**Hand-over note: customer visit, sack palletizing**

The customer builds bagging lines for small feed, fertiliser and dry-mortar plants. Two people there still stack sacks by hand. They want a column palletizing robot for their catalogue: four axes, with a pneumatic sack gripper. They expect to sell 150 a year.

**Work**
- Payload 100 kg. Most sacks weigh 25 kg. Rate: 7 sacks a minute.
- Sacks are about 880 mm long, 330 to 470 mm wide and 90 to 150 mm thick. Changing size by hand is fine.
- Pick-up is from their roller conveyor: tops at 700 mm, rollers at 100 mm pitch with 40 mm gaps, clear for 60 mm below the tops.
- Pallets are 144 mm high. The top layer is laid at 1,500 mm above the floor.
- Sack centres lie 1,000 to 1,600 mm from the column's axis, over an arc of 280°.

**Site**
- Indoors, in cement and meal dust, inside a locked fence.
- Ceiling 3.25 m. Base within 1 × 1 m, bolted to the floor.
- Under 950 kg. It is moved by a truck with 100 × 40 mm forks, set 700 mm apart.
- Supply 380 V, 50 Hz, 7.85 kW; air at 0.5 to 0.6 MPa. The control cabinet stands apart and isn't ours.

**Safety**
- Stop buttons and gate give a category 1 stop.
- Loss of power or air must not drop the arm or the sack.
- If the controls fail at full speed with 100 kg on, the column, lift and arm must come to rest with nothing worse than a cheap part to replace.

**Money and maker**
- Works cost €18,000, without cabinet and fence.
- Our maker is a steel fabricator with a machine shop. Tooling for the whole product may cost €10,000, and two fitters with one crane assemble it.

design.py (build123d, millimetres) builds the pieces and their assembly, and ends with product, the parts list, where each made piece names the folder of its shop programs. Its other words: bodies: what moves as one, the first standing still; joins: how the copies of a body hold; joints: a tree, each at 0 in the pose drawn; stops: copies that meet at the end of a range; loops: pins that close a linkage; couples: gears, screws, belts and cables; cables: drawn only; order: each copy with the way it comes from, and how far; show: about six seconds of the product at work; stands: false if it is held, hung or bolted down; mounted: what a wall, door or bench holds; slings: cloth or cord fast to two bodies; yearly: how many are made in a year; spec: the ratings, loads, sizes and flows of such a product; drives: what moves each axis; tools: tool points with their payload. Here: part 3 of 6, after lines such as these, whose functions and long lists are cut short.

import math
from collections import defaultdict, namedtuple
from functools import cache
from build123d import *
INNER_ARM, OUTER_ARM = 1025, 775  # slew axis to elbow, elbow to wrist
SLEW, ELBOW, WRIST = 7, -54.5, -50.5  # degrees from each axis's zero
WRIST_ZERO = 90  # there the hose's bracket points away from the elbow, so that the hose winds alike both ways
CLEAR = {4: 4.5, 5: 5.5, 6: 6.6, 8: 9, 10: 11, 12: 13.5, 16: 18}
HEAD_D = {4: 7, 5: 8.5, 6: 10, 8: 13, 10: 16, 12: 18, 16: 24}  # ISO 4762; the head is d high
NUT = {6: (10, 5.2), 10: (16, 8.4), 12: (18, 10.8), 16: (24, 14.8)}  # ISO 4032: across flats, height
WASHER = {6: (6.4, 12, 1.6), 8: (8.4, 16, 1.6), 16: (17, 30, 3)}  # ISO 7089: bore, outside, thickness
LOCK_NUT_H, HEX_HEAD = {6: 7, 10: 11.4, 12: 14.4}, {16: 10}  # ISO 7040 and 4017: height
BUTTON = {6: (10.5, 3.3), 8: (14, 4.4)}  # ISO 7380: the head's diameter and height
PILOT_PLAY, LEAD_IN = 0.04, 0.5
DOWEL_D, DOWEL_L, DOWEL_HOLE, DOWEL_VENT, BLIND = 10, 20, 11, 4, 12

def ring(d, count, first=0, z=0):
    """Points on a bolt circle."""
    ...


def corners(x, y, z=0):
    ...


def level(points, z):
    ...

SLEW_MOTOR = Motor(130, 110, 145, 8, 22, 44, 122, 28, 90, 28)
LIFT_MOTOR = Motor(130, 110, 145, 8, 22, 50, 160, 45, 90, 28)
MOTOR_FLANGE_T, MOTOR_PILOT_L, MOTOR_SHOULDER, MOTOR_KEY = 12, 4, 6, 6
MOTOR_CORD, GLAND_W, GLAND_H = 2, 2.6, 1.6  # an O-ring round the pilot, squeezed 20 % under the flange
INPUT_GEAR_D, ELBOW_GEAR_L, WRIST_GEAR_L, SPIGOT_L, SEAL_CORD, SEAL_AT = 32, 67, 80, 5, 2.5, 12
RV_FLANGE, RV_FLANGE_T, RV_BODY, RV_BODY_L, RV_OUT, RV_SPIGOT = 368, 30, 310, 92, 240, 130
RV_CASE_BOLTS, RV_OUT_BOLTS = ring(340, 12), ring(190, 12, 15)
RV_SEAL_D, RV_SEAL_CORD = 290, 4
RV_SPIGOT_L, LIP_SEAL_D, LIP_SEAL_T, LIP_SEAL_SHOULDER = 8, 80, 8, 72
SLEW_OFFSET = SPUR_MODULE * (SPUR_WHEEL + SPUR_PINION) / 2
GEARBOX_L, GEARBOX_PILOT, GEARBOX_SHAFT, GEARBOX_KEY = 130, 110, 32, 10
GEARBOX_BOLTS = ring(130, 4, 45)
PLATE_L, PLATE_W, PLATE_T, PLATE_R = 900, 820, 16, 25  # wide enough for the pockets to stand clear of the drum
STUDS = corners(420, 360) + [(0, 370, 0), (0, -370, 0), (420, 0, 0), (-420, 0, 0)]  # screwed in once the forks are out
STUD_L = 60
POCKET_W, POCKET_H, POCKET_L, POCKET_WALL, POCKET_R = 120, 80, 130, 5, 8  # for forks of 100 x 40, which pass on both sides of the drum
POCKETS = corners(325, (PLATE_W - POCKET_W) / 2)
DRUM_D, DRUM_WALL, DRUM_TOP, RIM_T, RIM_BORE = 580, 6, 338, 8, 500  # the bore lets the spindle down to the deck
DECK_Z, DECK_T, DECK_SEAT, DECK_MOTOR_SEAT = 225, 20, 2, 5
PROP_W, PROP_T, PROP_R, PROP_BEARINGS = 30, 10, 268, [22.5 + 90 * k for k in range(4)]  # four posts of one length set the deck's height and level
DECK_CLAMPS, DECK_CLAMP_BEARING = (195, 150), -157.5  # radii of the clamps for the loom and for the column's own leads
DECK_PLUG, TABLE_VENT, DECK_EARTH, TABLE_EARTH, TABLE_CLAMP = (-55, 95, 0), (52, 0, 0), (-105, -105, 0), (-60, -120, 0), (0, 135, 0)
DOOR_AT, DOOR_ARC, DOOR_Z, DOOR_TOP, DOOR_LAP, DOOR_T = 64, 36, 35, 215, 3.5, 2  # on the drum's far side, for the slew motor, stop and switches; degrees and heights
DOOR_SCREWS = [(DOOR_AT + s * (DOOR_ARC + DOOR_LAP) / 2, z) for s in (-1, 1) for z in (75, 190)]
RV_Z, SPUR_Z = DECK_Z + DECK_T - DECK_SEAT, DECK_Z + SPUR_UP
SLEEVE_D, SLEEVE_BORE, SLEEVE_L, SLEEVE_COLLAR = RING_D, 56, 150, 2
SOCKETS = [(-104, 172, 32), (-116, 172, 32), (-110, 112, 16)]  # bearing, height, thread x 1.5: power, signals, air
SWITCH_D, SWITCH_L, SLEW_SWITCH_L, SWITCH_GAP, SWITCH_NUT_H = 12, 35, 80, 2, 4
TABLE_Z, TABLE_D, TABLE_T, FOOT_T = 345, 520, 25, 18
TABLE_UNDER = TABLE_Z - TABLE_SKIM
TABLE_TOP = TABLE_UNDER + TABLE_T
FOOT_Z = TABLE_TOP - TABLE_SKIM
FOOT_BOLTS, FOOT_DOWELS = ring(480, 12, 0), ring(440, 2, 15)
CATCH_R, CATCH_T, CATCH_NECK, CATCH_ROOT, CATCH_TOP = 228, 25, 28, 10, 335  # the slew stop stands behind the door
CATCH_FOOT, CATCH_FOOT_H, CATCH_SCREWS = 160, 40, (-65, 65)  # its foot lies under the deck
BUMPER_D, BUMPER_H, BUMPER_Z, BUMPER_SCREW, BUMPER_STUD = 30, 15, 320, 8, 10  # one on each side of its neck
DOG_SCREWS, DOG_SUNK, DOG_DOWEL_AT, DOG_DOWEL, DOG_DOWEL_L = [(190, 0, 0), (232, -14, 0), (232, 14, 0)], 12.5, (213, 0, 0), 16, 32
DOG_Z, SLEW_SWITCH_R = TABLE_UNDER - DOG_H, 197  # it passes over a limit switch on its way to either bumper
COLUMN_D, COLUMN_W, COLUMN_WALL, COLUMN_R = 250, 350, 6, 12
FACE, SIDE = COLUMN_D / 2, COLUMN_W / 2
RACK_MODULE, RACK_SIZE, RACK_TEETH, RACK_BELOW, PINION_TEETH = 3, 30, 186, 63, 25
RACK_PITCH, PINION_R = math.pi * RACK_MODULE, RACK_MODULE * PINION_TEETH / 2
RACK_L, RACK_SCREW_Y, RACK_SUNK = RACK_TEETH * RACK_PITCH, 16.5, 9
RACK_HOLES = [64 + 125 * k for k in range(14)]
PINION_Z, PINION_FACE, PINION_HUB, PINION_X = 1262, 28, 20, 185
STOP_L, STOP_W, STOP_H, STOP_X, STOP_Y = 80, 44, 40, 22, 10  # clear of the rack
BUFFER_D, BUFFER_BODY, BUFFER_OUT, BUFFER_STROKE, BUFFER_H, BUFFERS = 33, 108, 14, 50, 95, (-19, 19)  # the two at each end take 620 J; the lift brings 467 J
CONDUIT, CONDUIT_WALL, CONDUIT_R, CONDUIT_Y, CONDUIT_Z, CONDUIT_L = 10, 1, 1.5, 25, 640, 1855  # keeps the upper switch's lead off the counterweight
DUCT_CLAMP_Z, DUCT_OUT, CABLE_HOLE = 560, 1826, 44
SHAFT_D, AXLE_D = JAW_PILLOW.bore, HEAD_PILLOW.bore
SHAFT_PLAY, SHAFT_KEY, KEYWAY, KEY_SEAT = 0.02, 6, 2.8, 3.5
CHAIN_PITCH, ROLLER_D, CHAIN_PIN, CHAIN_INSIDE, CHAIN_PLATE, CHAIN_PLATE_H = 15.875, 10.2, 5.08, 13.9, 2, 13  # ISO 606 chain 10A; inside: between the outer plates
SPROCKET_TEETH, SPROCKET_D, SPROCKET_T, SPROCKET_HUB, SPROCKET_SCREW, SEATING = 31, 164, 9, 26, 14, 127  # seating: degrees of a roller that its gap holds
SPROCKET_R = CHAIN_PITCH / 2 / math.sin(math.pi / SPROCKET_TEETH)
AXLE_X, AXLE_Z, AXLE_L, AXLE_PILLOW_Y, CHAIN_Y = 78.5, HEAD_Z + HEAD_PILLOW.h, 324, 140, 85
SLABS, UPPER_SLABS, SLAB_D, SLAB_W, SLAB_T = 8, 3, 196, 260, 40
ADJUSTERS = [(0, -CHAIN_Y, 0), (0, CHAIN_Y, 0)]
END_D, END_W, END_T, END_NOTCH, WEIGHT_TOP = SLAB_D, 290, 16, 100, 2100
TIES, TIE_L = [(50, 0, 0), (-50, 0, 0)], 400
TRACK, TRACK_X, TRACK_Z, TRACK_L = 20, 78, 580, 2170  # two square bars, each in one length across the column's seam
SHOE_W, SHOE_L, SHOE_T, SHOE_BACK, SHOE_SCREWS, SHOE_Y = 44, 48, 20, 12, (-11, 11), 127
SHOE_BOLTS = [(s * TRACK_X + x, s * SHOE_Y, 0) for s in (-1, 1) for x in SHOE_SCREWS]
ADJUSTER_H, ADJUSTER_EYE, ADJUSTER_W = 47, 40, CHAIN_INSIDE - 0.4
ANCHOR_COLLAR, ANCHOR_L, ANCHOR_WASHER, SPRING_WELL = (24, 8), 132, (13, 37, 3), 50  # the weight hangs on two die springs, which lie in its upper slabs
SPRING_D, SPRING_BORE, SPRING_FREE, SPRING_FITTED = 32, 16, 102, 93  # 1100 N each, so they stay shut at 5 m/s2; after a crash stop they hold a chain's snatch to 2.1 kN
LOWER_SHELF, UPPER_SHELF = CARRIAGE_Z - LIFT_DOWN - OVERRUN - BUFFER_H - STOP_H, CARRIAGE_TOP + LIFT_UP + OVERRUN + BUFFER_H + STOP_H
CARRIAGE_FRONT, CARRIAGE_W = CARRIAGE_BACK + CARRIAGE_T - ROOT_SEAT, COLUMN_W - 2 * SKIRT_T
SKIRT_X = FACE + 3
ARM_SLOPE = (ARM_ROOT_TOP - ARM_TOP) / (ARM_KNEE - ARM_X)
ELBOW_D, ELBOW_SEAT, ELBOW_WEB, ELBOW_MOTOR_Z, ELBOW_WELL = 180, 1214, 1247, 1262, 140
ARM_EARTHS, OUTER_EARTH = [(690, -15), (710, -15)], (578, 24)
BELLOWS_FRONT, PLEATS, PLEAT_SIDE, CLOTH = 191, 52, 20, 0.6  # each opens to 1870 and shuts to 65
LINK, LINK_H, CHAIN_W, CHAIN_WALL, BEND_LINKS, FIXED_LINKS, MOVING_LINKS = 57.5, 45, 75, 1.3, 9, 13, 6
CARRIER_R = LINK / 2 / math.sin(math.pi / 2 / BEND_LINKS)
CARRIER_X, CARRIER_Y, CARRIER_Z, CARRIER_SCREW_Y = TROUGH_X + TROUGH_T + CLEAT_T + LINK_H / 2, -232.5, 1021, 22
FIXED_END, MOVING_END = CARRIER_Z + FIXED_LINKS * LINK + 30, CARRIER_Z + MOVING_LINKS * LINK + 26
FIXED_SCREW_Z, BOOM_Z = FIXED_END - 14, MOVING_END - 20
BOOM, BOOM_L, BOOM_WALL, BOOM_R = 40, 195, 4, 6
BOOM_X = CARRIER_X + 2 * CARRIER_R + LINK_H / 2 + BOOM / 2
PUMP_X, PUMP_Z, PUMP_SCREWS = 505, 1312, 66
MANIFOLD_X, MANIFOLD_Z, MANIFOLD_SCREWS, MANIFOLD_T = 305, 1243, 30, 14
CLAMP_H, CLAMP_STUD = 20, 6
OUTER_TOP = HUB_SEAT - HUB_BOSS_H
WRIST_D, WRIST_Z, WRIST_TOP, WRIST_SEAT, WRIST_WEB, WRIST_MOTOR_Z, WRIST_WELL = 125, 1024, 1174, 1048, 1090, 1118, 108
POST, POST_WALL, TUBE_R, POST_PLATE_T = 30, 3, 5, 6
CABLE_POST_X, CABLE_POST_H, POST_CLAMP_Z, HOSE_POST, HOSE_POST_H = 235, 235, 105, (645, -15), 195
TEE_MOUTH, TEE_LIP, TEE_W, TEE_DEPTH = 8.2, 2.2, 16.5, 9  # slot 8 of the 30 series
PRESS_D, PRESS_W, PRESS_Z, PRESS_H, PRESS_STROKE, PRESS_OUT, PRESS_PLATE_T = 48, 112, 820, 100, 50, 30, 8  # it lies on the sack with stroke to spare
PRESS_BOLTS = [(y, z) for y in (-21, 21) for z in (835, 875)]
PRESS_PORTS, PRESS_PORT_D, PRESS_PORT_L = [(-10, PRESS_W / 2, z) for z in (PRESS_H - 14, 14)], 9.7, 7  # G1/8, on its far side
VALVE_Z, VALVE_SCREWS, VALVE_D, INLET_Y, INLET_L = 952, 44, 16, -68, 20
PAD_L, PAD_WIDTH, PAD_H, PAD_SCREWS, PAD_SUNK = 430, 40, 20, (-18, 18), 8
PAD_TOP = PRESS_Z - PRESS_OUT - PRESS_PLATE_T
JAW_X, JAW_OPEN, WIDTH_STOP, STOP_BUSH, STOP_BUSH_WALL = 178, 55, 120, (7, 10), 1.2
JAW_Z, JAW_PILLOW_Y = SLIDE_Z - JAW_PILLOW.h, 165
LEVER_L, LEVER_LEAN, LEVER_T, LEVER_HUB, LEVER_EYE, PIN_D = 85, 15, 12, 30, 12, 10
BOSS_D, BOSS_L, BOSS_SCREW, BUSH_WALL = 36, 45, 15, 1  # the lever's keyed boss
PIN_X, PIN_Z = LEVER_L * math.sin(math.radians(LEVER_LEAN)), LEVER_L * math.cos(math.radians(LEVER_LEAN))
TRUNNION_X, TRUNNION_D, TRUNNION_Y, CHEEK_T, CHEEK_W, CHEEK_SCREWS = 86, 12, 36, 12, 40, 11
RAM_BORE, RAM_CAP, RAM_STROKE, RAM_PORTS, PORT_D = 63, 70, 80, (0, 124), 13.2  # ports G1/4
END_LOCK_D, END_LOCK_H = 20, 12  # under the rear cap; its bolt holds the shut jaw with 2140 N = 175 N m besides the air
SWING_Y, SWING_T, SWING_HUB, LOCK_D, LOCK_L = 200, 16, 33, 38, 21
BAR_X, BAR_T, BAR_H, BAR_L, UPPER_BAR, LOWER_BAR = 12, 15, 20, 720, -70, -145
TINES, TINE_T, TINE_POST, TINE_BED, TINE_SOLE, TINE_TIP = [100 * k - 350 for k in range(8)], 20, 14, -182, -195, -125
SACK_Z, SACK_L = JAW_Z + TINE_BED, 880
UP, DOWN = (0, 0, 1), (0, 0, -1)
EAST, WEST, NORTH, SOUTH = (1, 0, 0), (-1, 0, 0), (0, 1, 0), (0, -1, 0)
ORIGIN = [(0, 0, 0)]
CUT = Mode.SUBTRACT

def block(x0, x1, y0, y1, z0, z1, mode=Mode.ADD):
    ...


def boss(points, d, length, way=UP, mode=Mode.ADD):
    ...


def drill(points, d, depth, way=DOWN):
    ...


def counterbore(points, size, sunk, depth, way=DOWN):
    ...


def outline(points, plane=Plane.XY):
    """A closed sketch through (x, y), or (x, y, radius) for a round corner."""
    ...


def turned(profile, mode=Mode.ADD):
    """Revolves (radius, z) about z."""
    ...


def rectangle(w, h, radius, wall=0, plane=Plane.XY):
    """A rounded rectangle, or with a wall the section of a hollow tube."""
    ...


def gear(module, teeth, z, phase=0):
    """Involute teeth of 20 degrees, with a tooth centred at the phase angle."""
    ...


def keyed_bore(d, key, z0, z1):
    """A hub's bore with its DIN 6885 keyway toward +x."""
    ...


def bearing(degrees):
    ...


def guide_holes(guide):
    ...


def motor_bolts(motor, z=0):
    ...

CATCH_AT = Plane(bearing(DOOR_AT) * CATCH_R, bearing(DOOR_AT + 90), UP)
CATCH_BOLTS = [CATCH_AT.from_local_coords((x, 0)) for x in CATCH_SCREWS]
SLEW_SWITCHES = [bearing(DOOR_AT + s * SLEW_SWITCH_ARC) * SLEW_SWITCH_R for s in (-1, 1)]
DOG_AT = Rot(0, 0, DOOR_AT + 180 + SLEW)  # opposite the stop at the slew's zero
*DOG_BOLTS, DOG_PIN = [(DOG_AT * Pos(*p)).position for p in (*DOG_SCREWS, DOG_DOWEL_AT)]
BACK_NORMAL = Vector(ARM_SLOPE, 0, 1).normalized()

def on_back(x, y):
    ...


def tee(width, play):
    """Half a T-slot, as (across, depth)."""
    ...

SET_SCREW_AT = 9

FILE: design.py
@cache
def make_lift_gearbox():
    """The output points to +z from the flange face."""
    with BuildPart() as part:
        extrude(rectangle(120, 120, 14), -14)
        boss([(0, 0, 6)], GEARBOX_PILOT - PILOT_PLAY, GEARBOX_L, DOWN)
        extrude(rectangle(LIFT_MOTOR.flange, LIFT_MOTOR.flange, 20, plane=Plane.XY.offset(-GEARBOX_L)), 30)
        drill([(0, 0, 6)], 40.1, GEARBOX_L + 6)
        drill([(0, 0, -20)], 90, 50)
        drill([(0, 0, -GEARBOX_L)], LIFT_MOTOR.pilot, MOTOR_PILOT_L + 1, UP)
        drill(GEARBOX_BOLTS, 8, 14)
        drill(motor_bolts(LIFT_MOTOR, -GEARBOX_L), LIFT_MOTOR.screw, 18, UP)
    return part.part


@cache
def make_lift_gearbox_output():
    shoulder = CARRIAGE_FRONT - PINION_X
    tip = shoulder + PINION_HUB + PINION_FACE
    with BuildPart() as part:
        turned([(0, -60), (44.5, -60), (44.5, -20.1), (20, -20.1), (20, shoulder), (GEARBOX_SHAFT / 2 - 0.01, shoulder), (GEARBOX_SHAFT / 2 - 0.01, tip - 1), (GEARBOX_SHAFT / 2 - 1, tip), (0, tip)])
        block(0, GEARBOX_SHAFT / 2 + 2.5, 0.01 - GEARBOX_KEY / 2, GEARBOX_KEY / 2 - 0.01, shoulder + 3, tip - 4)
    return part.part


@cache
def make_lift_gearbox_input():
    low = MOTOR_SHOULDER - GEARBOX_L
    with BuildPart() as part:
        turned([(0, low), (20, low), (20, -69.9), (28, -69.9), (28, -60.1), (0, -60.1)])
        keyed_bore(LIFT_MOTOR.shaft, MOTOR_KEY, low, LIFT_MOTOR.shaft_l - GEARBOX_L + 1)
    return part.part


PINION_HUB_D = 55


@cache
def make_lift_pinion():
    with BuildPart() as part:
        extrude(gear(RACK_MODULE, PINION_TEETH, PINION_HUB), PINION_FACE)
        boss(ORIGIN, PINION_HUB_D, PINION_HUB)
        keyed_bore(GEARBOX_SHAFT, GEARBOX_KEY, 0, PINION_HUB + PINION_FACE)
        drill([(0, 0, SET_SCREW_AT)], 8, PINION_HUB_D, WEST)
    return part.part


@cache
def make_rack():
    """The pitch line is x; the teeth point to -y."""
    tip, root, lean = -RACK_MODULE, 1.25 * RACK_MODULE, math.tan(math.radians(20))
    points = [(0, RACK_SIZE + tip), (0, tip)]
    for k in range(RACK_TEETH):
        gap = (k + 0.5) * RACK_PITCH
        points += [(gap + s * (RACK_PITCH / 4 + 0.03 - y * lean), y) for s, y in ((-1, tip), (-1, root), (1, root), (1, tip))]
    with BuildPart() as part:
        extrude(outline(points + [(RACK_L, tip), (RACK_L, RACK_SIZE + tip)]), RACK_SIZE)
        counterbore([(x, RACK_SCREW_Y, RACK_SIZE) for x in RACK_HOLES], 8, RACK_SUNK, RACK_SIZE)
    return part.part


# ================================================================ bought guides and bearings
def rail_section(guide, play, x):
    w, h, groove = guide.w / 2 + play, guide.h, guide.w / 10
    half = [(w, -play), (w, 0.4 * h), (w - groove, 0.5 * h), (w - groove, 0.62 * h), (w, 0.72 * h), (w, h + play)]
    return outline(half + [(-y, z) for y, z in half[::-1]], Plane.YZ.offset(x))


@cache
def rail(guide):
    with BuildPart() as part:
        extrude(rail_section(guide, 0, -guide.length / 2), guide.length)
        counterbore(level(guide_holes(guide), guide.h), guide.screw, guide.sunk, guide.h)
    return part.part


@cache
def guide_block(guide):
    """z = 0 is the rail's foot."""
    end, steel, waist, low = guide.block_l / 2, guide.block_l * 0.36, min(guide.block_w, 60) / 2, guide.block_h / 6
    with BuildPart() as part:
        block(-end, end, 0.5 - waist, waist - 0.5, low, guide.block_h - 1)  # end seals
        block(-steel, steel, -waist, waist, low, guide.block_h)
        block(-steel, steel, -guide.block_w / 2, guide.block_w / 2, guide.block_h - guide.thread, guide.block_h)
        extrude(rail_section(guide, 0.06, -end), guide.block_l, mode=CUT)
        drill(corners(guide.bolt_l / 2, guide.bolt_w / 2, guide.block_h), guide.bolt, guide.thread)
    return part.part


@cache
def pillow_block(unit):
    """The shaft lies along z, the foot toward -y."""
    rib = unit.base - unit.h - 1
    with BuildPart() as part:
        extrude(rectangle(unit.length, unit.w, 8, plane=Plane((0, -unit.h, 0), EAST, NORTH)), unit.base)
        boss([(0, 0, -11)], 2 * unit.r, 22)
        extrude(outline([(-unit.r - 5, rib), (unit.r + 5, rib), (unit.r - 3, -9), (3 - unit.r, -9)]), 7, both=True)
        drill([(0, 0, 11)], unit.ring - 7, 22)
        drill([(0, 0, unit.ring_w / 2)], unit.ring, unit.ring_w)
        drill([(s * unit.bolts / 2, -unit.h, 0) for s in (-1, 1)], 12, unit.base, NORTH)
    return part.part


@cache
def pillow_insert(unit):
    bore, collar, r, side = unit.bore / 2, unit.collar / 2, unit.ring / 2 - 0.05, unit.ring_w / 2 - 0.05
    with BuildPart() as part:
        turned([(bore, -unit.back), (collar, -unit.back), (collar, -side), (r, -side), (r, side), (collar, side), (collar, unit.front), (bore, unit.front)])
        drill([(0, 0, unit.screw)], 6, collar + 1, NORTH)
    return part.part


SPROCKET_HUB_D = 49

@cache
def make_sprocket():
    """z = 0 is the middle of the teeth. Each gap is a roller's seat with two open flanks."""
    top, seat, flank = SPROCKET_HUB - SPROCKET_T / 2, ROLLER_D / 2 + 0.1, bearing(90 - SEATING / 2)
    root = Vector(SPROCKET_R - seat * flank.Y, seat * flank.X)
    mouth = root + flank * ROLLER_D * 0.75
    with BuildSketch() as gap:
        with Locations((SPROCKET_R, 0)):
            Circle(seat)
        add(outline([(root.X, root.Y), (mouth.X, mouth.Y), (mouth.X, -mouth.Y), (root.X, -root.Y)]))
    with BuildPart() as part:
        with BuildSketch():
            Circle(SPROCKET_D / 2)
            with PolarLocations(0, SPROCKET_TEETH):
                add(gap.sketch, mode=CUT)
        extrude(amount=SPROCKET_T / 2, both=True)
        boss(ORIGIN, SPROCKET_HUB_D, top)
        drill([(0, 0, top)], AXLE_D, SPROCKET_HUB)
        for way in (WEST, NORTH):
            drill([(0, 0, SPROCKET_SCREW)], 6, SPROCKET_HUB_D, way)
    return part.part


@cache
def key(length):
    with BuildPart() as part:
        with BuildSketch():
            SlotOverall(length - 0.02, SHAFT_KEY - 0.02)
        extrude(amount=SHAFT_KEY)
    return part.part


def anchor_eye(z):
    """It goes between the plates of an ISO 606 10A connecting link."""
    block(-7, 7, -ADJUSTER_W / 2, ADJUSTER_W / 2, z, ADJUSTER_H)
    drill([(0, -ADJUSTER_W / 2, ADJUSTER_EYE)], CHAIN_PIN + 0.07, ADJUSTER_W, NORTH)


@cache
def make_chain_adjuster():
    with BuildPart() as part:
        boss([(0, 0, -14)], 12, 39)
        anchor_eye(25)
    return part.part


@cache
def make_weight_anchor():
    """Its spring holds its collar down on z = 0."""
    with BuildPart() as part:
        boss(ORIGIN, 12, ANCHOR_L, DOWN)
        boss(ORIGIN, *ANCHOR_COLLAR)
        anchor_eye(ANCHOR_COLLAR[1])
    return part.part


@cache
def make_anchor_spring():
    with BuildPart() as part:
        boss(ORIGIN, SPRING_D, SPRING_FITTED)
        drill(ORIGIN, SPRING_BORE, SPRING_FITTED, UP)
    return part.part


@cache
def make_spring_washer():
    bore, outside, t = ANCHOR_WASHER
    with BuildPart() as part:
        boss(ORIGIN, outside, t)
        drill(ORIGIN, bore, t, UP)
    return part.part


@cache
def make_chain_end():
    """A chain's connecting link, with its lower pin on the origin."""
    with BuildPart() as part:
        for s in (-1, 1):
            with BuildSketch(Plane((0, s * CHAIN_INSIDE / 2, CHAIN_PITCH / 2), UP, (0, s, 0))) as plate:
                SlotCenterToCenter(CHAIN_PITCH, CHAIN_PLATE_H)
            extrude(plate.sketch, CHAIN_PLATE)
        boss([(0, -CHAIN_INSIDE / 2 - 3.5, z) for z in (0, CHAIN_PITCH)], CHAIN_PIN, CHAIN_INSIDE + 7, NORTH)
    return part.part


@cache
def make_buffer():
    """z = 0 lies on the lift's stop, through which its body is screwed; the button sinks until it meets the body."""
    r, low, button = BUFFER_D / 2, BUFFER_OUT - BUFFER_BODY, BUFFER_OUT + BUFFER_STROKE
    with BuildPart() as part:
        turned([(0, low), (r - 1, low), (r, low + 1), (r, BUFFER_OUT - 1), (r - 1, BUFFER_OUT), (5, BUFFER_OUT), (5, button), (13, button), (13, BUFFER_H, 2), (0, BUFFER_H)])
    return part.part


@cache
def proximity_switch(length):
    """z = 0 is the sensing face."""
    with BuildPart() as part:
        boss(ORIGIN, SWITCH_D, length, DOWN)
    return part.part


@cache
def make_switch_nut():
    with BuildPart() as part:
        with BuildSketch():
            RegularPolygon(8.5, 6, major_radius=False)
            Circle(SWITCH_D / 2, mode=CUT)
        extrude(amount=SWITCH_NUT_H)
    return part.part


# ================================================================ bought covers, fittings and pneumatics
def bellows(height):
    """Pleated round three sides of the guides."""
    folds, sections = 2 * PLEATS, []
    pleat = math.sqrt(PLEAT_SIDE**2 - (height / folds) ** 2)
    for k in range(folds + 1):
        x, y, z = BELLOWS_FRONT - pleat * (k % 2), SIDE - pleat * (k % 2), height * k / folds
        line = [(SKIRT_X, -y), (x, -y), (x, y), (SKIRT_X, y), (SKIRT_X, y - CLOTH), (x - CLOTH, y - CLOTH), (x - CLOTH, CLOTH - y), (SKIRT_X, CLOTH - y)]
        sections.append(Face(Wire.make_polygon(level(line, z))))
    with BuildPart() as part:
        loft(sections, ruled=True)
    return part.part


def carrier_pivots():
    """The energy chain's pins as (x, z), from the fixed end."""
    down = [(0, LINK * k) for k in range(FIXED_LINKS, 0, -1)]
    bend = [(CARRIER_R * (1 - math.cos(math.pi * k / BEND_LINKS)), -CARRIER_R * math.sin(math.pi * k / BEND_LINKS)) for k in range(BEND_LINKS + 1)]
    return down + bend + [(2 * CARRIER_R, LINK * k) for k in range(1, MOVING_LINKS + 1)]


@cache
def make_energy_chain():
    """Lies in XY with z across it."""
    pins, half, side = carrier_pivots(), LINK_H / 2, CHAIN_W / 2
    links = [Plane(((a[0] + b[0]) / 2, (a[1] + b[1]) / 2, 0), x_dir=(b[0] - a[0], b[1] - a[1], 0), z_dir=UP) for a, b in zip(pins, pins[1:])]
    ends = [(0, pins[0][1], FIXED_END - CARRIER_Z, FIXED_SCREW_Z - CARRIER_Z, -1), (2 * CARRIER_R, pins[-1][1], MOVING_END - CARRIER_Z, BOOM_Z - CARRIER_Z, 1)]
    with BuildSketch() as cheek:
        with Locations(*links):
            SlotCenterToCenter(LINK, LINK_H)
        for x, low, top, _, _ in ends:
            add(outline([(x - half, low), (x + half, low), (x + half, top), (x - half, top)]))
    with BuildPart() as part:
        for s in (-1, 1):
            extrude(Pos(0, 0, s * side) * cheek.sketch, CHAIN_WALL, dir=(0, 0, -s))
            boss(level(pins, s * side), LINK_H - 3, 0.5, (0, 0, s))
            boss(level(pins, s * side), 13, 2, (0, 0, s))
        with Locations(*[link * Pos(0, s * (half - CHAIN_WALL / 2), 0) for link in links for s in (-1, 1)]):
            Box(36, CHAIN_WALL, CHAIN_W)
        for x, low, top, screw, s in ends:
            block(*sorted((x + s * half, x + s * (half - CHAIN_WALL))), low - 5, top, -side, side)
            drill([(x + s * half, screw, z) for z in (-CARRIER_SCREW_Y, CARRIER_SCREW_Y)], CLEAR[4], CHAIN_WALL, (-s, 0, 0))
            drill([(x + s * half, screw, 0)], 13, CHAIN_WALL, (-s, 0, 0))  # passes the foot of a cable clamp
    return part.part


@cache
def cable_clamp(bore):
    """A lined ring on an M6 stud; the cable runs along x."""
    with BuildPart() as part:
        boss([(0, 0, -CLAMP_STUD)], 6, CLAMP_STUD)
        with BuildSketch():
            RegularPolygon(5, 6, major_radius=False)
        extrude(amount=CLAMP_H - bore / 2 - 1)
        boss([(-7, 0, CLAMP_H)], bore + 5, 14, EAST)
        drill([(-8, 0, CLAMP_H)], bore, 16, EAST)
    return part.part


@cache
def grommet(d, wall):
    """Its flange lies on z = 0, and its lip springs out behind the wall."""
    r = d / 2
    with BuildPart() as part:
        turned([(r - 2.5, 2), (r + 3, 2, 1), (r + 3, 0), (r, 0), (r, -wall), (r + 1, -wall), (r - 1, -wall - 2), (r - 2.5, -wall - 2)])
    return part.part


@cache
def make_conduit_bush():
    """A ribbed plug for square tube; its flange lies on z = 0."""
    plug = CONDUIT - 2 * CONDUIT_WALL + 0.06
    with BuildPart() as part:
        extrude(rectangle(CONDUIT, CONDUIT, CONDUIT_R), 2)
        extrude(rectangle(plug, plug, 1), -8)
        drill([(0, 0, 2)], 6, 10)
    return part.part


SOCKET_L = 58


@cache
def socket(d):
    """A bulkhead socket with its plug; the thread points to -z."""
    r = d / 2
    with BuildPart() as part:
        turned([(0, -12), (r, -12), (r, 0), (r + 4, 0), (r + 4, 5), (r + 1, 5), (r + 1, 14), (r + 4, 14), (r + 4, 30), (r + 1, 30), (r + 1, 46), (r - 3, SOCKET_L), (0, SOCKET_L)])
    return part.part


@cache
def make_lubricator():
    """Bracket, lid and pump motor; y = 0 lies on the arm."""
    with BuildPart() as part:
        block(-PUMP_SCREWS - 8, PUMP_SCREWS + 8, -3, 0, -10, 10)
        block(-55, 55, -3, 0, -88, 10)
        extrude(rectangle(116, 88, 8, plane=Plane((0, -46, 0))), 12)
        extrude(rectangle(68, 72, 6, plane=Plane((-16, -48, 12))), 54)
        block(-44, 12, -86, -80, 18, 60)  # timer panel
        block(-36, 4, -86, -85, 40, 54, CUT)  # its display and keys
        boss([(x, -86, 28) for x in (-32, -16, 0)], 8, 1.5, SOUTH)
        drill([(s * PUMP_SCREWS, 0, 0) for s in (-1, 1)], CLEAR[6], 3, SOUTH)
    return part.part


@cache
def make_lubricator_tank():
    with BuildPart() as part:
        extrude(rectangle(112, 82, 12, plane=Plane((0, -46, 0))), -88)
        fillet(part.faces().sort_by(Axis.Z)[0].edges(), 6)
        extrude(rectangle(106, 76, 9, plane=Plane((0, -46, 0))), -82, mode=CUT)
        for z in range(-72, -15, 8):  # the ribs that the level is read by
            block(-38, -22, -88, -87, z, z + 1.5)
    return part.part


@cache
def make_lubricator_cap():
    with BuildPart() as part:
        boss([(38, -66, 12)], 32, 14)
        chamfer(part.faces().sort_by(Axis.Z)[-1].edges(), 2)
    return part.part


MANIFOLD_PORTS, MANIFOLD_HALF = (-20, -10, 0, 10, 20), 36


@cache
def make_oil_manifold():
    with BuildPart() as part:
        block(-MANIFOLD_HALF, MANIFOLD_HALF, -MANIFOLD_T, 0, -8, 8)
        boss([(x, -MANIFOLD_T / 2, 8) for x in MANIFOLD_PORTS], 9, 12)
        boss([(MANIFOLD_HALF, -MANIFOLD_T / 2, 0)], 10, 12, EAST)
        drill([(s * MANIFOLD_SCREWS, 0, 0) for s in (-1, 1)], CLEAR[5], MANIFOLD_T, SOUTH)
    return part.part


@cache
def slot_nut(size, holes=(0,)):
    """z = 0 is the beam's face."""
    half = tee(TEE_W - 0.5, 0.15)
    half[0] = (half[0][0], 0.6)
    with BuildPart() as part:
        extrude(outline([(y, -z) for y, z in half] + [(-y, -z) for y, z in half[::-1]], Plane.YZ), holes[-1] + 8, both=True)
        drill([(x, 0, 0) for x in holes], size, TEE_DEPTH)
    return part.part


RAM_ROOM, PISTON_L = (15, 15 + 20 + RAM_STROKE), 20


@cache
def make_jaw_cylinder():
    """Lies along z from its trunnions, with the ports toward +y."""
    cap, tube, end = RAM_CAP / 2, RAM_BORE / 2 + 2, RAM_PORTS[1] + 12
    with BuildPart() as part:
        turned([(8.05, -15), (cap - 2, -15), (cap, -13), (cap, 15), (tube, 15), (tube, end - 24), (cap, end - 24), (cap, end - 2), (cap - 2, end), (12, end), (12, end - 2), (0, end - 2),
                (0, RAM_ROOM[1]), (RAM_BORE / 2, RAM_ROOM[1]), (RAM_BORE / 2, RAM_ROOM[0]), (8.05, RAM_ROOM[0])])
        for s in (-1, 1):  # flats for the bushes' flanges
            block(*sorted((s * (TRUNNION_Y - BUSH_WALL - 0.2), s * TRUNNION_Y)), -cap, cap, -15, 15, CUT)
            boss([(s * 20, 0, 0)], TRUNNION_D - 0.05, TRUNNION_Y + CHEEK_T - 20, (s, 0, 0))
        boss([(0, cap - 2, z) for z in RAM_PORTS], 19, 3, NORTH)
        drill([(0, cap + 1, z) for z in RAM_PORTS], PORT_D, 11, SOUTH)
        boss([(0, 2 - cap, RAM_PORTS[1])], END_LOCK_D, END_LOCK_H + 2, SOUTH)  # a spring shoots the bolt as the opening port is vented, and that port's air draws it
        for z, angle in zip(RAM_PORTS, (240, 150)):  # the cushions' needle screws
            boss([bearing(angle) * (cap - 1) + (0, 0, z)], 7, 3, bearing(angle))
    return part.part


REED_L, REED_W, REEDS = 26, 6, ((36, 55), (98, 35))  # along the barrel and round it, on its far side: jaw open and jaw shut


@cache
def make_jaw_switch():
    """x = 0 lies on the cylinder's barrel."""
    with BuildPart() as part:
        block(-1, REED_W, -REED_W / 2, REED_W / 2, -REED_L / 2, REED_L / 2)
        drill([(-RAM_BORE / 2 - 2, 0, -REED_L / 2)], RAM_BORE + 4, REED_L, UP)
    return part.part


CLEVIS_W = 24


@cache
def make_jaw_piston():
    """Piston, rod and clevis, drawn in."""
    eye, top = PIN_X - TRUNNION_X, RAM_ROOM[1] - 1
    with BuildPart() as part:
        boss([(0, 0, top)], RAM_BORE - 0.1, PISTON_L, DOWN)
        boss([(0, 0, top)], 16, top - eye - 32, DOWN)
        boss([(0, 0, eye + 36)], 22, 7)
        extrude(rectangle(24, 48, 6, plane=Plane((0, 0, eye + 12), NORTH, EAST)), CLEVIS_W / 2, both=True)
        block(-LEVER_T / 2 - 0.2, LEVER_T / 2 + 0.2, -13, 13, eye - 13, eye + 30, CUT)
        drill([(-CLEVIS_W / 2, 0, eye)], PIN_D, CLEVIS_W, EAST)
    return part.part


def bush(d, length, flange):
    r, out = d / 2, d / 2 + BUSH_WALL + 0.03
    with BuildPart() as part:
        turned([(r, length), (out, length), (out, 0)] + ([(r + 4, 0), (r + 4, -BUSH_WALL), (r, -BUSH_WALL)] if flange else [(r, 0)]))
    return part.part


@cache
def make_trunnion_bush():
    return bush(TRUNNION_D, CHEEK_T, True)


@cache
def make_lever_bush():
    return bush(PIN_D, LEVER_T, False)


PIN_GROOVE = CLEVIS_W + 0.3
PIN_PROFILE = [(7, -3), (7, 0), (PIN_D / 2 - 0.025, 0), (PIN_D / 2 - 0.025, PIN_GROOVE), (4, PIN_GROOVE), (4, PIN_GROOVE + 1.05), (PIN_D / 2 - 0.025, PIN_GROOVE + 1.05),
               (PIN_D / 2 - 0.025, PIN_GROOVE + 3), (4.2, PIN_GROOVE + 4)]


@cache
def make_clevis_pin():
    with BuildPart() as part:
        turned([(0, -3)] + PIN_PROFILE + [(0, PIN_GROOVE + 4)])
    return part.part


@cache
def make_e_clip():
    with BuildPart() as part:
        boss(ORIGIN, 16, 1)
        drill(ORIGIN, 8, 1, UP)
        extrude(outline([(0, 2.6), (9, 4.2), (9, -4.2), (0, -2.6)]), 1, mode=CUT)
    return part.part


EXHAUST_H, EXHAUST_IN, EXHAUST_OUT = 19, 31, 19


@cache
def make_exhaust_valve():
    """Air comes in at -x; the silencer goes in at +x."""
    with BuildPart() as part:
        boss(ORIGIN, PORT_D, 9, DOWN)
        boss(ORIGIN, 17, EXHAUST_H - 13)
        extrude(rectangle(2 * EXHAUST_OUT, 26, 4, plane=Plane.XY.offset(EXHAUST_H - 13)), 26)
        boss([(0, 0, EXHAUST_H)], 14, EXHAUST_IN, WEST)
        drill([(-EXHAUST_IN, 0, EXHAUST_H)], 8, TEE_STEM, EAST)
        drill([(EXHAUST_OUT, 0, EXHAUST_H)], PORT_D, 9, WEST)
    return part.part


@cache
def make_silencer():
    """Its needle throttles the air that leaves, which sets the jaw's speed and keeps air in the cushion."""
    with BuildPart() as part:
        turned([(0, -7), (PORT_D / 2, -7), (PORT_D / 2, 0), (8.5, 0), (8.5, 4), (6.5, 4), (6, 14), (4.5, 14), (4.5, 17), (2.5, 17), (2.5, 23), (0, 23)])
    return part.part


TEE_STEM, TEE_AT, TEE_ARM = 12, 8, 18


@cache
def make_pilot_tee():
    """Its stem points to -z; the jaw's tube comes in at +x, and the pilot tube leaves at -x."""
    with BuildPart() as part:
        boss(ORIGIN, 8.06, TEE_STEM, DOWN)
        block(-7, 7, -7, 7, 0, TEE_AT + 7)
        boss([(0, 0, TEE_AT)], 13, TEE_ARM, EAST)
        boss([(0, 0, TEE_AT)], 9, TEE_ARM, WEST)
    return part.part


@cache
def make_locking_sleeve():
    """Drawn as tightened: its six screws spread it to a press fit on the shaft and in the hub."""
    with BuildPart() as part:
        boss(ORIGIN, LOCK_D + 0.04, LOCK_L)
        drill(ORIGIN, SHAFT_D - SHAFT_PLAY - 0.04, LOCK_L, UP)
        boss(ring(29, 6, 0, LOCK_L), HEAD_D[4], 4)
    return part.part


PRESS_RODS, PRESS_FLOOR, PRESS_PISTON_T = [(0, 39, 0), (0, -39, 0)], 20, 12
GROOVE, GROOVE_Z, PRESS_SWITCHES = 4, 30, ((-9, PRESS_H - REED_L), (9, 36))  # raised, and on a sack


@cache
def make_press_cylinder():
    with BuildPart() as part:
        extrude(rectangle(PRESS_D, PRESS_W, 3), PRESS_H)
        drill(PRESS_RODS, 16.1, PRESS_H, UP)
        drill(ORIGIN, 16.1, PRESS_FLOOR, UP)
        drill([(0, 0, PRESS_FLOOR)], 32, PRESS_STROKE + PRESS_PISTON_T, UP)
        drill([(PRESS_D / 2, y, z - PRESS_Z) for y, z in PRESS_BOLTS], 8, 16, WEST)
        drill(PRESS_PORTS, PRESS_PORT_D, PRESS_PORT_L, SOUTH)
        for x, _ in PRESS_SWITCHES:
            block(x - GROOVE / 2, x + GROOVE / 2, -PRESS_W / 2, GROOVE - PRESS_W / 2, GROOVE_Z, PRESS_H, CUT)
    return part.part


@cache
def make_press_switch():
    with BuildPart() as part:
        block(-GROOVE / 2, GROOVE / 2, 0, GROOVE, 0, REED_L)
    return part.part


@cache
def make_press_piston():
    piston = PRESS_FLOOR + PRESS_STROKE - PRESS_OUT
    with BuildPart() as part:
        extrude(rectangle(PRESS_D - 4, PRESS_W - 2, 4, plane=Plane.XY.offset(-PRESS_OUT)), -PRESS_PLATE_T)
        boss(level(PRESS_RODS, -PRESS_OUT), 16, PRESS_H + 5)
        boss([(0, 0, -PRESS_OUT)], 16, PRESS_OUT + piston)
        boss([(0, 0, piston)], 31.9, PRESS_PISTON_T)
        drill([(0, y, -PRESS_OUT) for y in PAD_SCREWS], 6, PRESS_PLATE_T)
    return part.part


FLOW_STUD, FLOW_H, FLOW_ARM = 6, 11, 22


@cache
def make_flow_control():
    """Lets air in freely, and its needle throttles the air that leaves, which sets the press's speed. The tube comes in at +x."""
    stud = PRESS_PORT_D / 2
    with BuildPart() as part:
        turned([(0, -FLOW_STUD), (stud, -FLOW_STUD), (stud, 0), (7, 0), (7, 18), (4.5, 18), (4.5, 21), (2.5, 21), (2.5, 25), (4.5, 25), (4.5, 29), (0, 29)])
        with BuildSketch():
            RegularPolygon(7.5, 6, major_radius=False)
        extrude(amount=4)
        boss([(0, 0, FLOW_H)], 11.5, FLOW_ARM, EAST)
    return part.part


VALVES, VALVE_OUT, MODULE_END, MODULE_W = (-24, 0, 24), VALVE_D + 24, -82, 30
INPUTS, INPUT_L = [(MODULE_END + MODULE_W / 2 + y, z) for z in (13, 0, -13) for y in (-7, 7)], 12  # M8 sockets with their plugs
SOCKET_AT = (VALVE_OUT - 12, MODULE_END, 0)


@cache
def make_valve_block():
    """Three bistable 5/2 valves, and a module with the pressure switch and the sockets, on a manifold; x = 0 lies on the hanger."""
    with BuildPart() as part:
        block(0, VALVE_D, MODULE_END, VALVE_SCREWS + 7, -22, 22)
        for y in VALVES:
            block(VALVE_D, VALVE_OUT, y - 10, y + 10, -30, 24)
        block(VALVE_D, VALVE_OUT, MODULE_END, MODULE_END + MODULE_W, -22, 22)
        boss([(VALVE_OUT, y, z) for y, z in INPUTS], 9, INPUT_L, EAST)
        boss([(0, INLET_Y, 0)], 14, INLET_L, WEST)
        drill([SOCKET_AT], 12, 8, NORTH)
        drill([(0, s * VALVE_SCREWS, 0) for s in (-1, 1)], CLEAR[5], VALVE_D, EAST)
    return part.part


VALVE_PLUG_H, VALVE_PLUG_L = 22, 14


@cache
def make_valve_plug():
    """Angled and keyed; its thread points to -z, and the cable comes in at +x."""
    with BuildPart() as part:
        turned([(0, -7), (6, -7), (6, 0), (7.5, 0), (7.5, 10), (6.5, 10), (6.5, VALVE_PLUG_H + 7, 2), (0, VALVE_PLUG_H + 7)])
        boss([(0, 0, VALVE_PLUG_H)], 11, VALVE_PLUG_L, EAST)
    return part.part


CHECK_H, CHECK_PILOT = 14, 24


@cache
def make_check_valve():
    """Screwed into the cylinder's closing port, where it locks the air in until the opening line presses on its pilot at +y. The button at -y bleeds it."""
    with BuildPart() as part:
        boss(ORIGIN, PORT_D, 9, DOWN)
        extrude(rectangle(22, 28, 5), CHECK_H)
        boss([(0, 0, CHECK_H / 2)], 9, CHECK_PILOT, NORTH)
        boss([(0, 0, CHECK_H / 2)], 6, 18, SOUTH)
        drill([(0, 0, CHECK_H)], PORT_D, 10)
    return part.part


@cache
def make_sack():
    """25 kg, lying on the tines."""
    wide, high = JAW_X + BAR_X - TINE_POST - 1, PAD_TOP - PAD_H - SACK_Z
    with BuildPart() as part:
        for k in range(-8, 9):
            y = SACK_L / 2 * math.sin(k * math.pi / 16)
            full = math.sqrt(1 - 0.993 * (2 * y / SACK_L) ** 6)  # it thins to a seam at each end
            ear = max(abs(y) - TINES[-1] - 20, 0) / 3
            with BuildSketch(Plane((0, y, high * (0.3 + 0.2 * full)), EAST, SOUTH)):
                RectangleRounded(2 * (wide + ear), high * full, high * full * 0.47)
        loft()
    return part.part


# ================================================================ standard parts
@cache
def cap_screw(d, length):
    with BuildPart() as part:
        r, head = d / 2, HEAD_D[d] / 2
        turned([(0, -length), (r - 0.5, -length), (r, 0.5 - length), (r, 0), (head, 0), (head, 0.9 * d), (head - 0.1 * d, d), (0, d)])
        with BuildSketch(Plane.XY.offset(d)):
            RegularPolygon(0.4 * d, 6, major_radius=False)
        extrude(amount=-0.55 * d, mode=CUT)
    return part.part


@cache
def set_screw(d, length):
    with BuildPart() as part:
        turned([(0, -length), (d / 2 - 0.6, -length), (d / 2, 0.6 - length), (d / 2, 0), (0, 0)])
        with BuildSketch():
            RegularPolygon(d / 4, 6, major_radius=False)
        extrude(amount=-0.4 * d, mode=CUT)
    return part.part


@cache
def nut(d):
    with BuildPart() as part:
        with BuildSketch():
            RegularPolygon(NUT[d][0] / 2, 6, major_radius=False)
            Circle(d / 2, mode=CUT)
        extrude(amount=NUT[d][1])
    return part.part


@cache
def button_screw(d, length):
    (head, high), r = BUTTON[d], d / 2
    with BuildPart() as part:
        turned([(0, -length), (r - 0.5, -length), (r, 0.5 - length), (r, 0), (head / 2, 0), (head / 2, 0.15 * high), (0.3 * head, high, 0.25 * d), (0, high)])
        with BuildSketch(Plane.XY.offset(high)):
            RegularPolygon(0.31 * d, 6, major_radius=False)
        extrude(amount=-0.35 * d, mode=CUT)
    return part.part


@cache
def lock_nut(d):
    with BuildPart() as part:
        add(nut(d))
        turned([(d / 2, NUT[d][1]), (0.47 * NUT[d][0], NUT[d][1]), (0.4 * NUT[d][0], LOCK_NUT_H[d]), (d / 2, LOCK_NUT_H[d])])
    return part.part


@cache
def hex_bolt(d, length):
    with BuildPart() as part:
        with BuildSketch():
            RegularPolygon(NUT[d][0] / 2, 6, major_radius=False)
        extrude(amount=HEX_HEAD[d])
        turned([(0, -length), (d / 2 - 0.6, -length), (d / 2, 0.6 - length), (d / 2, 0), (0, 0)])
    return part.part


@cache
def washer(d):
    bore, outside, t = WASHER[d]
    with BuildPart() as part:
        boss(ORIGIN, outside, t)
        drill(ORIGIN, bore, t, UP)
    return part.part


@cache
def stud(d, length):
    with BuildPart() as part:
        boss(ORIGIN, d, length, DOWN)
        chamfer(part.edges().filter_by(GeomType.CIRCLE), 0.6)
    return part.part


@cache
def dowel(d, length):
    with BuildPart() as part:
        boss(ORIGIN, d, length)
        chamfer(part.edges().filter_by(GeomType.CIRCLE), d / 10)
    return part.part


@cache
def o_ring(bore, cord):
    with BuildPart() as part:
        Torus((bore + cord) / 2, cord / 2)
    return part.part


# ================================================================ where each copy stands, in the order of assembly
WORLD = Location()
BASE = Rot(0, 0, -SLEW)
OUTER = Pos(INNER_ARM, 0, 0) * Rot(0, 0, ELBOW)
TOOL = OUTER * Pos(OUTER_ARM, 0, 0) * Rot(0, 0, WRIST_ZERO + WRIST)
JAWS = {"right": TOOL * Pos(JAW_X, 0, JAW_Z), "left": TOOL * Rot(0, 0, 180) * Pos(JAW_X, 0, JAW_Z)}
SIDES, HANDS = (-1, 1), (("right", 1), ("left", -1))
places, bodies, joins = defaultdict(list), defaultdict(list, base=[]), []


def at(x, y, z, up=UP, along=None):
    """A place whose z points up, and whose x along."""
    return Location(Plane((x, y, z), x_dir=along or (EAST if abs(Vector(up).X) < 0.5 else NORTH if abs(Vector(up).X) > 0.999 else UP), z_dir=up))


def point(frame, *p):
    return (frame * Pos(*p)).position


def heading(frame, way):
    return point(frame, *way) - frame.position


def copies(piece, body, spots, frame=WORLD):
    first = len(places[piece])
    places[piece] += [frame * spot for spot in spots]
    names = [f"{piece}-{first + k + 1}" for k in range(len(spots))]
    bodies[body] += names
    return names


def step(names, way, travel, frame=WORLD):
    return {"put": names, "from": heading(frame, way), "travel": travel}


def fit(piece, body, spots, way, travel, frame=WORLD, **held):
    """One step. weld=, press= or glue= names the copies that it is joined to."""
    names = copies(piece, body, spots, frame)
    joins.extend([name, other, how] for how, others in held.items() for name in names for other in others)
    return step(names, way, travel, frame)


def screws(d, length, body, points, way, frame=WORLD, kind="Screw"):
    """Socket screws whose heads bear at the points and face that way. All get threadlocker."""
    return fit(f"{kind} M{d}x{length}", body, [at(*p, way) for p in points], way, length + 15, frame)


def grub(d, length, body, frame, radius, z, travel=25, way=WEST):
    """A set screw whose tip bears on a shaft of that radius."""
    return fit(f"Set screw M{d}x{length}", body, [at(*(Vector(way) * (radius + length) + (0, 0, z)), way)], way, travel, frame)


def grease_plugs(body, points, way, host, frame=WORLD):
    """Each grease room has one to fill it and one to vent it; both go in with thread sealant."""
    return fit("Grease plug", body, [at(*p, way) for p in points], way, 60, frame, glue=[host])


def earth_lug(body, frame, length=10):
    """On a spot that is kept free of paint."""
    return [fit("Earth lug", body, [WORLD], UP, 30, frame), screws(6, length, body, [(0, 0, 1)], UP, frame)]


def dowel_pair(body, spots, way, host):
    """A round pin locates, and a diamond pin clocks; each spot's x points to the other one."""
    return [fit(piece, body, [spot * Pos(0, 0, -DOWEL_L / 2)], way, 40, press=[host]) for piece, spot in zip((f"Dowel {DOWEL_D}x{DOWEL_L}", "Diamond pin"), spots)]


def group(name, steps, way, travel, frame=WORLD):
    return [{"group": name, "steps": steps}, step([f"@{name}"], way, travel, frame)]


def last(piece):
    return f"{piece}-{len(places[piece])}"


def servo(name, motor, body, frame):
    parts = ["motor", "encoder"] + ["brake"] * bool(motor.brake_l)
    names = [copies(f"{name} {part}", body, [frame])[0] for part in parts]
    return names + copies(f"{name} rotor", f"{name.lower()} rotor", [frame])


def geared_servo(name, motor, pinion, body, frame):
    """A motor with its O-ring and keyed input gear, screwed to its seat."""
    turning, hub = f"{name.lower()} rotor", frame * Pos(0, 0, MOTOR_SHOULDER)
    steps = [{"put": servo(name, motor, body, frame)}, fit(f"{name} motor O-ring", body, [Pos(0, 0, GLAND_H / 2)], UP, 70, frame),
             fit(pinion, turning, [WORLD], UP, 70, hub), grub(6, 6, turning, hub, motor.shaft / 2, SET_SCREW_AT)]
    return group(f"{name} drive".lower(), steps, DOWN, 280, frame) + [screws(motor.screw, 20, body, motor_bolts(motor, -MOTOR_FLANGE_T), DOWN, frame)]


def cycloid(name, unit, body, out, frame, turn, seal):
    """A reducer with its O-ring, pushed into its housing from below."""
    names = copies(f"{name} reducer case", body, [frame]) + copies(f"{name} reducer output", out, [frame * Rot(0, 0, turn)])
    return group(f"{name} reducer".lower(), [{"put": names}, fit(seal, body, [Pos(0, 0, SEAL_AT)], UP, 40, frame)], DOWN, 120)


def pillow(name, unit, fixed, turning, frame, way=UP):
    names = copies(f"{name} block", fixed, [frame]) + copies(f"{name} insert", turning, [frame])
    return [step(names, way, 80, frame), grub(6, 6, turning, frame, unit.bore / 2, unit.screw, way=NORTH)]


SLEW_AT = at(SLEW_OFFSET, 0, DECK_Z, UP, SOUTH)
DECK_CLAMP_AT = [at(*(bearing(DECK_CLAMP_BEARING) * r + (0, 0, DECK_Z)), DOWN, bearing(DECK_CLAMP_BEARING - 90)) for r in DECK_CLAMPS]
CARRIER_CLAMP_AT = (at(CARRIER_X - LINK_H / 2, CARRIER_Y, FIXED_SCREW_Z, EAST, DOWN), at(BOOM_X - BOOM / 2, CARRIER_Y, BOOM_Z, WEST, UP))
POST_CLAMP_AT = OUTER * at(CABLE_POST_X + POST / 2, 0, OUTER_TOP + POST_CLAMP_Z, EAST, DOWN)
DUCT_CLAMP_AT, TABLE_CLAMP_AT = at(CARRIER_X, COLUMN_WALL - SIDE, DUCT_CLAMP_Z, NORTH, UP), at(*TABLE_CLAMP[:2], FOOT_Z, UP, (-1, -1, 0))
GEARBOX_AT = at(CARRIAGE_FRONT, 0, PINION_Z, WEST, UP)
LIFT_AT = GEARBOX_AT * Pos(0, 0, -GEARBOX_L)
ELBOW_AT = at(INNER_ARM, 0, ELBOW_MOTOR_Z, DOWN, WEST)
WRIST_AT = OUTER * at(OUTER_ARM, 0, WRIST_MOTOR_Z, DOWN, WEST)
DECK_LUG, TABLE_LUG = at(*DECK_EARTH[:2], DECK_Z, DOWN, SOUTH), at(*TABLE_EARTH[:2], FOOT_Z)
ARM_LUGS = [at(*on_back(*p), BACK_NORMAL, (s, 0, -s * ARM_SLOPE)) for p, s in zip(ARM_EARTHS, SIDES)]
OUTER_LUG = OUTER * at(*OUTER_EARTH, OUTER_TOP, UP, WEST)
STOPS = [at(FACE, STOP_Y, LOWER_SHELF + STOP_H / 2, EAST, NORTH), at(FACE, STOP_Y, UPPER_SHELF - STOP_H / 2, EAST, SOUTH)]
SLEW_SWITCH_Z = DOG_Z - SWITCH_GAP


def slew_stop_steps():
    """All of it goes in through the door, with the turntable on."""
    out, seat = bearing(DOOR_AT), at(*(bearing(DOOR_AT) * (CATCH_R - CATCH_T / 2) + (0, 0, DECK_Z)), bearing(DOOR_AT), CATCH_AT.x_dir)
    stop = [fit("Slew stop", "base", [seat], UP, 50),
            *[fit("Slew bumper", "base", [at(s * CATCH_NECK / 2, BUMPER_Z - DECK_Z, CATCH_T / 2, (s, 0, 0))], (s, 0, 0), 30, seat) for s in SIDES]]
    return [
        {"put": copies("Slew switch", "base", [Pos(p.X, p.Y, SLEW_SWITCH_Z) for p in SLEW_SWITCHES]), "path": [[0, 0, -100], out * 150]},
        {"put": copies("Switch nut", "base", [Pos(p.X, p.Y, DECK_Z - SWITCH_NUT_H) for p in SLEW_SWITCHES]), "path": [[0, 0, -30], out * 150]},
        {"group": "slew stop", "steps": stop}, {"put": ["@slew stop"], "path": [[0, 0, -130], out * 120]},
        screws(12, 55, "base", [p + (0, 0, DECK_Z - CATCH_FOOT_H) for p in CATCH_BOLTS], DOWN),
    ]

def base_steps():
    plate, reducer, race_at = ["Floor plate-1"], [Pos(0, 0, RV_Z)], [Pos(0, 0, RV_Z + SLEEVE_COLLAR)]
    centre_gear = [fit("Slew centre gear", "centre gear", [Pos(0, 0, RV_Z)], UP, 50),
                   step(copies("Inner race", "base", race_at) + copies("Outer race", "centre gear", race_at), DOWN, 30)]  # pressed in by its outer ring
    steps = [
        fit("Floor plate", "base", [BASE], UP, 50),
        fit("Drum", "base", [Pos(0, 0, PLATE_T)], UP, 50, weld=plate),
        fit("Fork pocket", "base", [at(x - POCKET_L / 2, y, PLATE_T + POCKET_H / 2, EAST) for x, y, _ in POCKETS], UP, 400, BASE, weld=plate),
        fit("Deck post", "base", [Rot(0, 0, a) * Pos(PROP_R, 0, PLATE_T) for a in PROP_BEARINGS], UP, 350, weld=plate),
        fit("Deck", "base", [Pos(0, 0, DECK_Z)], UP, 200, weld=["Drum-1", *[f"Deck post-{k + 1}" for k in range(len(PROP_BEARINGS))]]),
        fit("Drum rim", "base", [Pos(0, 0, DRUM_TOP - RIM_T)], UP, 50, weld=["Drum-1"]),
        fit("Cable sleeve", "base", [Pos(0, 0, DECK_Z)], UP, 200, glue=["Deck-1"]),  # retaining compound, which also keeps the grease in
        *group("centre gear", centre_gear, UP, 200),
        fit("Slew O-ring", "base", [Pos(0, 0, RV_Z + RV_SEAL_CORD * 0.4)], UP, 200),
        step(copies("Slew reducer case", "base", reducer) + copies("Slew reducer output", "column", reducer), UP, 200),
        screws(12, 45, "base", level(RV_CASE_BOLTS, RV_Z + RV_FLANGE_T), UP),
        *geared_servo("Slew", SLEW_MOTOR, "Slew pinion", "base", SLEW_AT),
        grease_plugs("base", level([DECK_PLUG], DECK_Z), DOWN, "Deck-1"),
        fit("Sleeve bush", "base", [at(0, 0, DECK_Z, DOWN)], DOWN, 300, press=["Cable sleeve-1"]),
        *earth_lug("base", DECK_LUG),
        *[fit(piece, "base", [spot], DOWN, 30) for piece, spot in zip(("Cable clamp", "Cable clamp 10"), DECK_CLAMP_AT)],
    ]
    joins.extend([["Outer race-1", "Slew centre gear-1", "press"], ["Inner race-1", "Cable sleeve-1", "glue"]])  # the ring that stands still slides on, in retaining compound
    dog = [fit("Slew dog", "column", [Pos(0, 0, DOG_Z) * DOG_AT], DOWN, 30),
           fit(f"Dowel {DOG_DOWEL}x{DOG_DOWEL_L}", "column", [Pos(DOG_PIN.X, DOG_PIN.Y, TABLE_UNDER - DOG_DOWEL_L / 2)], UP, 30, press=["Slew dog-1"])]
    table = [
        fit("Turntable", "column", [Pos(0, 0, TABLE_UNDER)], UP, 60),
        *group("slew dog", dog, DOWN, 30),
        screws(12, 30, "column", [p + (0, 0, FOOT_Z - DOG_SUNK) for p in DOG_BOLTS], UP),
    ]
    return group("base", steps, UP, 100) + [
        fit("Levelling stud", "base", [Pos(x, y, STUD_L) for x, y, _ in STUDS], UP, 100, BASE),
        fit("Washer M16", "base", [Pos(x, y, PLATE_T) for x, y, _ in STUDS], UP, 400, BASE),
        fit("Nut M16", "base", [Pos(x, y, PLATE_T + WASHER[16][2]) for x, y, _ in STUDS], UP, 400, BASE),
        *[fit(piece, "base", [at(*(bearing(a) * DRUM_D / 2 + (0, 0, z)), bearing(a), UP)], bearing(a), 120)
          for piece, (a, z, _) in zip(("Supply socket", "Signal socket", "Air coupling"), SOCKETS)],
        fit("Turntable O-ring", "column", [Pos(0, 0, TABLE_Z + GLAND_H / 2)], UP, 60),
        *group("turntable", table, UP, 120),
        screws(12, 45, "column", level(RV_OUT_BOLTS, TABLE_TOP), UP),
        *slew_stop_steps(),
        {"put": copies("Drum door", "base", [WORLD]), "path": [bearing(DOOR_AT) * 10, [0, 0, 340]]},
        *[screws(6, 8, "base", [bearing(a) * (DRUM_D / 2 + DOOR_T) + (0, 0, z)], bearing(a), kind="Button screw") for a, z in DOOR_SCREWS],
        fit("Lip seal", "column", [Pos(0, 0, TABLE_TOP - LIP_SEAL_T)], UP, 40, press=["Turntable-1"]),
        fit("Sleeve bush", "base", [Pos(0, 0, DECK_Z + SLEEVE_L)], UP, 40, press=["Cable sleeve-1"]),
        grease_plugs("column", level([TABLE_VENT], TABLE_TOP), UP, "Turntable-1"),
        *earth_lug("column", TABLE_LUG),
        fit("Cable clamp 10", "column", [TABLE_CLAMP_AT], UP, 30),
        *dowel_pair("column", [at(x, y, FOOT_Z, UP, (-x, -y, 0)) for x, y, _ in FOOT_DOWELS], UP, "Turntable-1"),
    ]


def weight_steps():
    low, ties = WEIGHT_TOP - 2 * END_T - SLABS * SLAB_T, [Pos(x, y, 0) for x, y, _ in TIES]
    steps = [fit("Weight end", "weight", [Pos(0, 0, low)], UP, 50)]
    steps += [fit("Weight slab" if k < SLABS - UPPER_SLABS else "Upper weight slab", "weight", [Pos(0, 0, low + END_T + SLAB_T * k)], UP, 50) for k in range(SLABS)]
    anchors, spring = [Pos(*p) for p in ADJUSTERS], WEIGHT_TOP - END_T - SPRING_FITTED
    top = [
        fit("Weight end", "weight", [Pos(0, 0, WEIGHT_TOP - END_T)], UP, 50),
        fit("Weight anchor", "weight", anchors, UP, ANCHOR_L + 15, Pos(0, 0, WEIGHT_TOP)),
        fit("Anchor spring", "weight", anchors, DOWN, ANCHOR_L, Pos(0, 0, spring)),
        fit("Spring washer", "weight", anchors, UP, 40, at(0, 0, spring, DOWN)),
        fit("Lock nut M12", "weight", anchors, UP, 40, at(0, 0, spring - ANCHOR_WASHER[2], DOWN)),
    ]
    steps += group("weight top", top, UP, ANCHOR_L + 15) + [fit("Tie rod", "weight", ties, UP, TIE_L + 20, Pos(0, 0, (low + WEIGHT_TOP + TIE_L) / 2))]
    for z, way in ((WEIGHT_TOP, Vector(UP)), (low, Vector(DOWN))):
        end, seats = at(0, 0, z, way), [way * SHOE_T + p for p in level(SHOE_BOLTS, z)]
        steps += [fit("Washer M16", "weight", ties, UP, 50, end), fit("Nut M16", "weight", ties, UP, 50, end * Pos(0, 0, WASHER[16][2])),
                  fit("Weight shoe", "weight", [at(s * TRACK_X, s * SHOE_Y, z, way, (s * way.Z, 0, 0)) for s in SIDES], way, 50),
                  fit("Washer M8", "weight", [at(*p, way) for p in seats], way, 50), screws(8, 35, "weight", [p + way * WASHER[8][2] for p in seats], way)]
    return group("counterweight", steps + [chain_ends("weight", 0, WEIGHT_TOP, "Weight anchor")], DOWN, 1900)


def chain_ends(body, x, z, anchor):
    """Links one end of each chain to its anchor."""
    ends = copies("Roller chain end", body, [Pos(x, s * CHAIN_Y, z + ADJUSTER_EYE) for s in SIDES])
    joins.extend([name, f"{anchor}-{k}", "linked"] for k, name in enumerate(ends, 1))
    return {"put": ends, "in_place": "opened"}
